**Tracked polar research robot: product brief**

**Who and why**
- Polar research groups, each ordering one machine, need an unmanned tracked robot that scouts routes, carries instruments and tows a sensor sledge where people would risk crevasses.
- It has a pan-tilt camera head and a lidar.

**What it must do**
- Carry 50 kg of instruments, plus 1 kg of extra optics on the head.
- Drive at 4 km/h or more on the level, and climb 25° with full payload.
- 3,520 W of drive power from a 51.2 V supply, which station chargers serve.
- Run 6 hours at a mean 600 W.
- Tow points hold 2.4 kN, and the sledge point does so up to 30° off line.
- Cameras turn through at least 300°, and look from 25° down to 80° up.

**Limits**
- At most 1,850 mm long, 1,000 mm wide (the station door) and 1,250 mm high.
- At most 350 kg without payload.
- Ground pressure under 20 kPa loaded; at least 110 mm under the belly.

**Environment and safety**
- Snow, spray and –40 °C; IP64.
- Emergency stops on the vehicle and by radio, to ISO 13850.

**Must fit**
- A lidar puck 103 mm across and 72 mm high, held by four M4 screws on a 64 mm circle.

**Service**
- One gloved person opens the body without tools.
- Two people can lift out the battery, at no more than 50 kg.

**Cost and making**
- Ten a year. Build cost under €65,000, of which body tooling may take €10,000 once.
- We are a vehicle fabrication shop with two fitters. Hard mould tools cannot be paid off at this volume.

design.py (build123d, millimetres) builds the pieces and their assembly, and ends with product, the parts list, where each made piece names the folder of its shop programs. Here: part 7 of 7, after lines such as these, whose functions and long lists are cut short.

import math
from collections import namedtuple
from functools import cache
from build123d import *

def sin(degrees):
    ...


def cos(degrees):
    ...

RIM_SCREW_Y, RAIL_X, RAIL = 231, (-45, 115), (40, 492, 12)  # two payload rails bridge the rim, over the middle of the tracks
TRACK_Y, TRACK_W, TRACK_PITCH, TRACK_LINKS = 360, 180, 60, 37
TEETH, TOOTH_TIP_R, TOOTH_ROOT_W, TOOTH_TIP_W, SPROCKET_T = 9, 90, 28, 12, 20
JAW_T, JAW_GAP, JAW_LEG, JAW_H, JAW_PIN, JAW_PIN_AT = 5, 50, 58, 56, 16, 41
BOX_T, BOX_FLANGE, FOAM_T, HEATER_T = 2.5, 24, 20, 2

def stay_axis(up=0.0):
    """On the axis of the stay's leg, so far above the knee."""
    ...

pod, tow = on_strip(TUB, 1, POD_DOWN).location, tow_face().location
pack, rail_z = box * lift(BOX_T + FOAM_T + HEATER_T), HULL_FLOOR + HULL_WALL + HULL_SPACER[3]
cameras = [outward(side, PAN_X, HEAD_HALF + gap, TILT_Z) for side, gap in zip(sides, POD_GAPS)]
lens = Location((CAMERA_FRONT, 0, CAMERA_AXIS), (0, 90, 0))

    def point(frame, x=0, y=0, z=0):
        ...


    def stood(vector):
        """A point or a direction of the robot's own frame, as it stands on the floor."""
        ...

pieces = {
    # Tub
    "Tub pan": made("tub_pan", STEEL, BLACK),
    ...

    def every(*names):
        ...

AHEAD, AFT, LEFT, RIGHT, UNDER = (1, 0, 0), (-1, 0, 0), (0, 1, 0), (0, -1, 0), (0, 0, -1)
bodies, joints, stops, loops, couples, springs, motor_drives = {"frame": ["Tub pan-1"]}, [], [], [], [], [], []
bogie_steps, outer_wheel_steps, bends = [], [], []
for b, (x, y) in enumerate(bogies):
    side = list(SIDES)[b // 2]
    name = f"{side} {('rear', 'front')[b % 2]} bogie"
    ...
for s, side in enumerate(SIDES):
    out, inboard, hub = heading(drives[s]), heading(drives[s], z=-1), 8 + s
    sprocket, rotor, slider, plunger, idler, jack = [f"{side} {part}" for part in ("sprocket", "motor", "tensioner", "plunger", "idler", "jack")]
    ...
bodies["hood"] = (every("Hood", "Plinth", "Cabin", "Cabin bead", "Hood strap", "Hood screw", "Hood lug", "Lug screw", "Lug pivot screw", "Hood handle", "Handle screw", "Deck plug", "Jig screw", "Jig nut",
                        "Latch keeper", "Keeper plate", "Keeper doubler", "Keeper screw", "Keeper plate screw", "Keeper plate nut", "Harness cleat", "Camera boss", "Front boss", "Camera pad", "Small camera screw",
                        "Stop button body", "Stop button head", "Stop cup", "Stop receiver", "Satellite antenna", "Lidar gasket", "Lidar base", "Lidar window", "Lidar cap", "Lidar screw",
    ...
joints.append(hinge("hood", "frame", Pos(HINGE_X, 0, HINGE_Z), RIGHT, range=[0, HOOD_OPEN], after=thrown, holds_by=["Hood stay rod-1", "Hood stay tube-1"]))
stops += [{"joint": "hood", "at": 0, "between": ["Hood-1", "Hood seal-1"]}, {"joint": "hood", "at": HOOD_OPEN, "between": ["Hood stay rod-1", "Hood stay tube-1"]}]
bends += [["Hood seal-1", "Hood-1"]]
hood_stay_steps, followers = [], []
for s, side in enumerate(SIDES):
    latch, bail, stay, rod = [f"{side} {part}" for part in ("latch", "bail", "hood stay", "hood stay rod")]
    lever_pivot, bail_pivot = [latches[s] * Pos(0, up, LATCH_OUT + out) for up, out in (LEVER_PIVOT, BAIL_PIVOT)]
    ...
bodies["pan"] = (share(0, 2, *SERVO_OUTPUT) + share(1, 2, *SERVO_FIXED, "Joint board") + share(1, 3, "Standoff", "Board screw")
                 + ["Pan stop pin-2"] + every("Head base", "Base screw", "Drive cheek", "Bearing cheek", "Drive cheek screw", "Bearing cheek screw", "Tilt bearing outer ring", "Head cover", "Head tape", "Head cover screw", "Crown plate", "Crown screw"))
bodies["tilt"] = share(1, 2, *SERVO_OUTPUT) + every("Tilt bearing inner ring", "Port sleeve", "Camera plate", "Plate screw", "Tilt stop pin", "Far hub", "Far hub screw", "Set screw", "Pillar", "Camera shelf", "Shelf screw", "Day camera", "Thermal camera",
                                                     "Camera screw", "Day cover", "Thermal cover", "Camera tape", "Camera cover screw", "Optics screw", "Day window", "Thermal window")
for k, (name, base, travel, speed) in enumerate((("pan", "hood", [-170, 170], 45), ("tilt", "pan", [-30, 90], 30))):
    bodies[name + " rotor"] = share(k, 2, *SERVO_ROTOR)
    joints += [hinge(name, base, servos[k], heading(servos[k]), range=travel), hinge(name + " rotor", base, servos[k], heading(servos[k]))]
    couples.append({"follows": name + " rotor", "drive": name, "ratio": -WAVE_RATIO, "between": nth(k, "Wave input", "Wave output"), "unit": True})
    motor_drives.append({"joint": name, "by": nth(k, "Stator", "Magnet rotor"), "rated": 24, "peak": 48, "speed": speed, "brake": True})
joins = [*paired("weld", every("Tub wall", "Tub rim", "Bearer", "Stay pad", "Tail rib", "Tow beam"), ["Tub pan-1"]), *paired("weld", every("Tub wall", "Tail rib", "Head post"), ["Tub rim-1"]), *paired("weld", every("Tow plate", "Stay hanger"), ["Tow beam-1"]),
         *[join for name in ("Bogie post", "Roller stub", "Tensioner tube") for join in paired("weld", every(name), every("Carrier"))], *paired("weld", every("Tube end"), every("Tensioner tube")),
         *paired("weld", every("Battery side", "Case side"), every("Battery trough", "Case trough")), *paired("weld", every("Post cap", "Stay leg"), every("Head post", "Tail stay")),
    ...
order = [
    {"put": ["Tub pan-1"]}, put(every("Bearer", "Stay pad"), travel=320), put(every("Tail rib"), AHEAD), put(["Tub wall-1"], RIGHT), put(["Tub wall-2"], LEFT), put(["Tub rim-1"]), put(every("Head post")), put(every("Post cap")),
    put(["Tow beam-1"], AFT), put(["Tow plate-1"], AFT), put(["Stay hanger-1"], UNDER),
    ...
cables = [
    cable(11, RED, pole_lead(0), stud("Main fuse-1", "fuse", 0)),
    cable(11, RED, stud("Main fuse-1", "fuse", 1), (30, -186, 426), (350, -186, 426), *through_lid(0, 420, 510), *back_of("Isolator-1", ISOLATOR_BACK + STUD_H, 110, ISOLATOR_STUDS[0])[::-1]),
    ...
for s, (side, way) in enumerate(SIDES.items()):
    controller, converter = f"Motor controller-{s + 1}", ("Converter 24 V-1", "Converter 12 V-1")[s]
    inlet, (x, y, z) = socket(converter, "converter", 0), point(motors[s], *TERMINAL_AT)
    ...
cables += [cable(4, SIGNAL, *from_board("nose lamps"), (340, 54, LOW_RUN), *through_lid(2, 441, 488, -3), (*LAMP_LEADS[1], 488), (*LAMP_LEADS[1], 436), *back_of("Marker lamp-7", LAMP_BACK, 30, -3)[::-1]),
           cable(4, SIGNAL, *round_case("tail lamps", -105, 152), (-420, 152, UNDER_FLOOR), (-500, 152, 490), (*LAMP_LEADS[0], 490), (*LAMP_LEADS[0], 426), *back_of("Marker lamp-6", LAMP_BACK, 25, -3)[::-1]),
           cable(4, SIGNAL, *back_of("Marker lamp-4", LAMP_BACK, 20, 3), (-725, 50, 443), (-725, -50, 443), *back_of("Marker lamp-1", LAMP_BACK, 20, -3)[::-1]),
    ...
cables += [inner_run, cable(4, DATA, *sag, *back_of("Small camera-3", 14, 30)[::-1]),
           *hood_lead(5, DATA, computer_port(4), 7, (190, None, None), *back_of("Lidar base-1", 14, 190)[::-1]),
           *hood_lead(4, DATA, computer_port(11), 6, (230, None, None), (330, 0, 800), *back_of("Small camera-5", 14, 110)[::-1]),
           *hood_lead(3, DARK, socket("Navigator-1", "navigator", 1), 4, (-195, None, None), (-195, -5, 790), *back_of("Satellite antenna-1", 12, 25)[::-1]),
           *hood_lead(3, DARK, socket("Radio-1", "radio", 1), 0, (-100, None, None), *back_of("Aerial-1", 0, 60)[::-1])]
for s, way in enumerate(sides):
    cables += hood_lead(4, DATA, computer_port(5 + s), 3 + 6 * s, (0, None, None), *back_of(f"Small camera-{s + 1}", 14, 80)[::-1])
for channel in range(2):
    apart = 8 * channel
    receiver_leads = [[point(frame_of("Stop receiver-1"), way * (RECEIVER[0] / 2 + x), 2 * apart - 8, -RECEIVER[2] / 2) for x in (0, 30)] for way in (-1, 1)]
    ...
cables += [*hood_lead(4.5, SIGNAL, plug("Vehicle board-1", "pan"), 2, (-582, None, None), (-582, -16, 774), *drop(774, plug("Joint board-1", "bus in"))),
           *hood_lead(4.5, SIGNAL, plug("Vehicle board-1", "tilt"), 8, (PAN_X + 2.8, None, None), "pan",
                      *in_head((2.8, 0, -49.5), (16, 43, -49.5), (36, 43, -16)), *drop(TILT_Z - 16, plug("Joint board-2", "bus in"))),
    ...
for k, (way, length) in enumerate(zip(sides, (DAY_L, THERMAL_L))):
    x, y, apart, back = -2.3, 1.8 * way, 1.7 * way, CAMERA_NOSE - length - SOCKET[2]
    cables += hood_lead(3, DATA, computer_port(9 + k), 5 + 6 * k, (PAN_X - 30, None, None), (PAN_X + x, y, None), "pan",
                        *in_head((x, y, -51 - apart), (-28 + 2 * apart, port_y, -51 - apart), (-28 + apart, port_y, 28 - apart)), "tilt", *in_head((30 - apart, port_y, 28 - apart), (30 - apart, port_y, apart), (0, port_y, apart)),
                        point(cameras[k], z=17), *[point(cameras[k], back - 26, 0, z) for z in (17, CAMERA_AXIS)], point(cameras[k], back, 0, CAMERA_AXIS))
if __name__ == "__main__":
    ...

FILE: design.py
    # The tracks pull 2.4 kN at 4.9 km/h, which takes 350 kg up 30 degrees; the brakes hold 1.9 times that slope's load. The battery lasts 8 hours at a mean 600 W.
    # With its payload it pitches 3 degrees on that slope, up or down, and bears 0.14 g of braking downhill. The payload stands on its two rails, in a bay of 260 x 400 x 130 whose floor covers the drives' terminals.
    # The tail stay, 187 above the ground, bears the full pull 30 degrees off line at 215 MPa. The high jaw is for lashing and recovery, and for light tows on a rope, up to 1 kN, on the level and with a weak link of 1.5 kN, as the plate beside it says.
    # A dead robot is towed slowly by the ears of its tub, with the release handle pulled. The hood lifts with 70 N at its handle.
    # The drives' heat leaves through the steel tub. Tracks and sprockets run open, so the robot is kept clear of people while it drives.
    product = {
        "name": "Tracked polar research robot",
        "yearly": 10,
        "pieces": pieces, "bodies": bodies, "joins": joins, "joints": joints, "stops": stops, "loops": loops, "couples": couples, "followers": followers, "springs": springs, "bends": bends,
        "rolls": {"along": stood(AHEAD), "wheels": []},
        "drives": motor_drives,
        "tools": [{"on": "Day camera-1", "at": stood(point(cameras[0] * lens)), "payload_kg": 1}, {"on": "Payload rail-1", "at": stood((sum(RAIL_X) / 2, 0, rail_z + BOX_T + RAIL[2])), "payload_kg": 50}],
        "cables": cables,
        "order": order,
        "show": [{"move": {"roll": 2 * TEETH * TRACK_PITCH, "right sprocket": 720, "left sprocket": 720}, "seconds": 2}, {"move": {"pan": -120}, "seconds": 1.2}, {"move": {"tilt": 45}, "seconds": 0.8}, {"move": {"pan": 80, "tilt": -15}, "seconds": 1.6},
                 {"move": {"pan": 0, "tilt": 0}, "seconds": 1}, {"light": True, "seconds": 0.5}],
        "carries": [{"on": ["Tail stay-1"], "newtons": 2400, "way": stood(AFT)}, {"on": every("Payload rail"), "newtons": 500}],
        "spec": {"grams": 300000, "volts": 51.2, "watts": 3520, "ip": 64, "hot": {"Heater mat-1": 35},
                 "loads": [{"on": "Tow jaw-1", "newtons": 2400, "way": stood(AFT), "at": stood(point(tow, z=JAW_PIN_AT))},
                           {"on": "Stay leg-1", "newtons": 2400, "way": stood((-cos(30), sin(30), 0)), "at": stood(point(stay_axis(5).location))}]},
    }
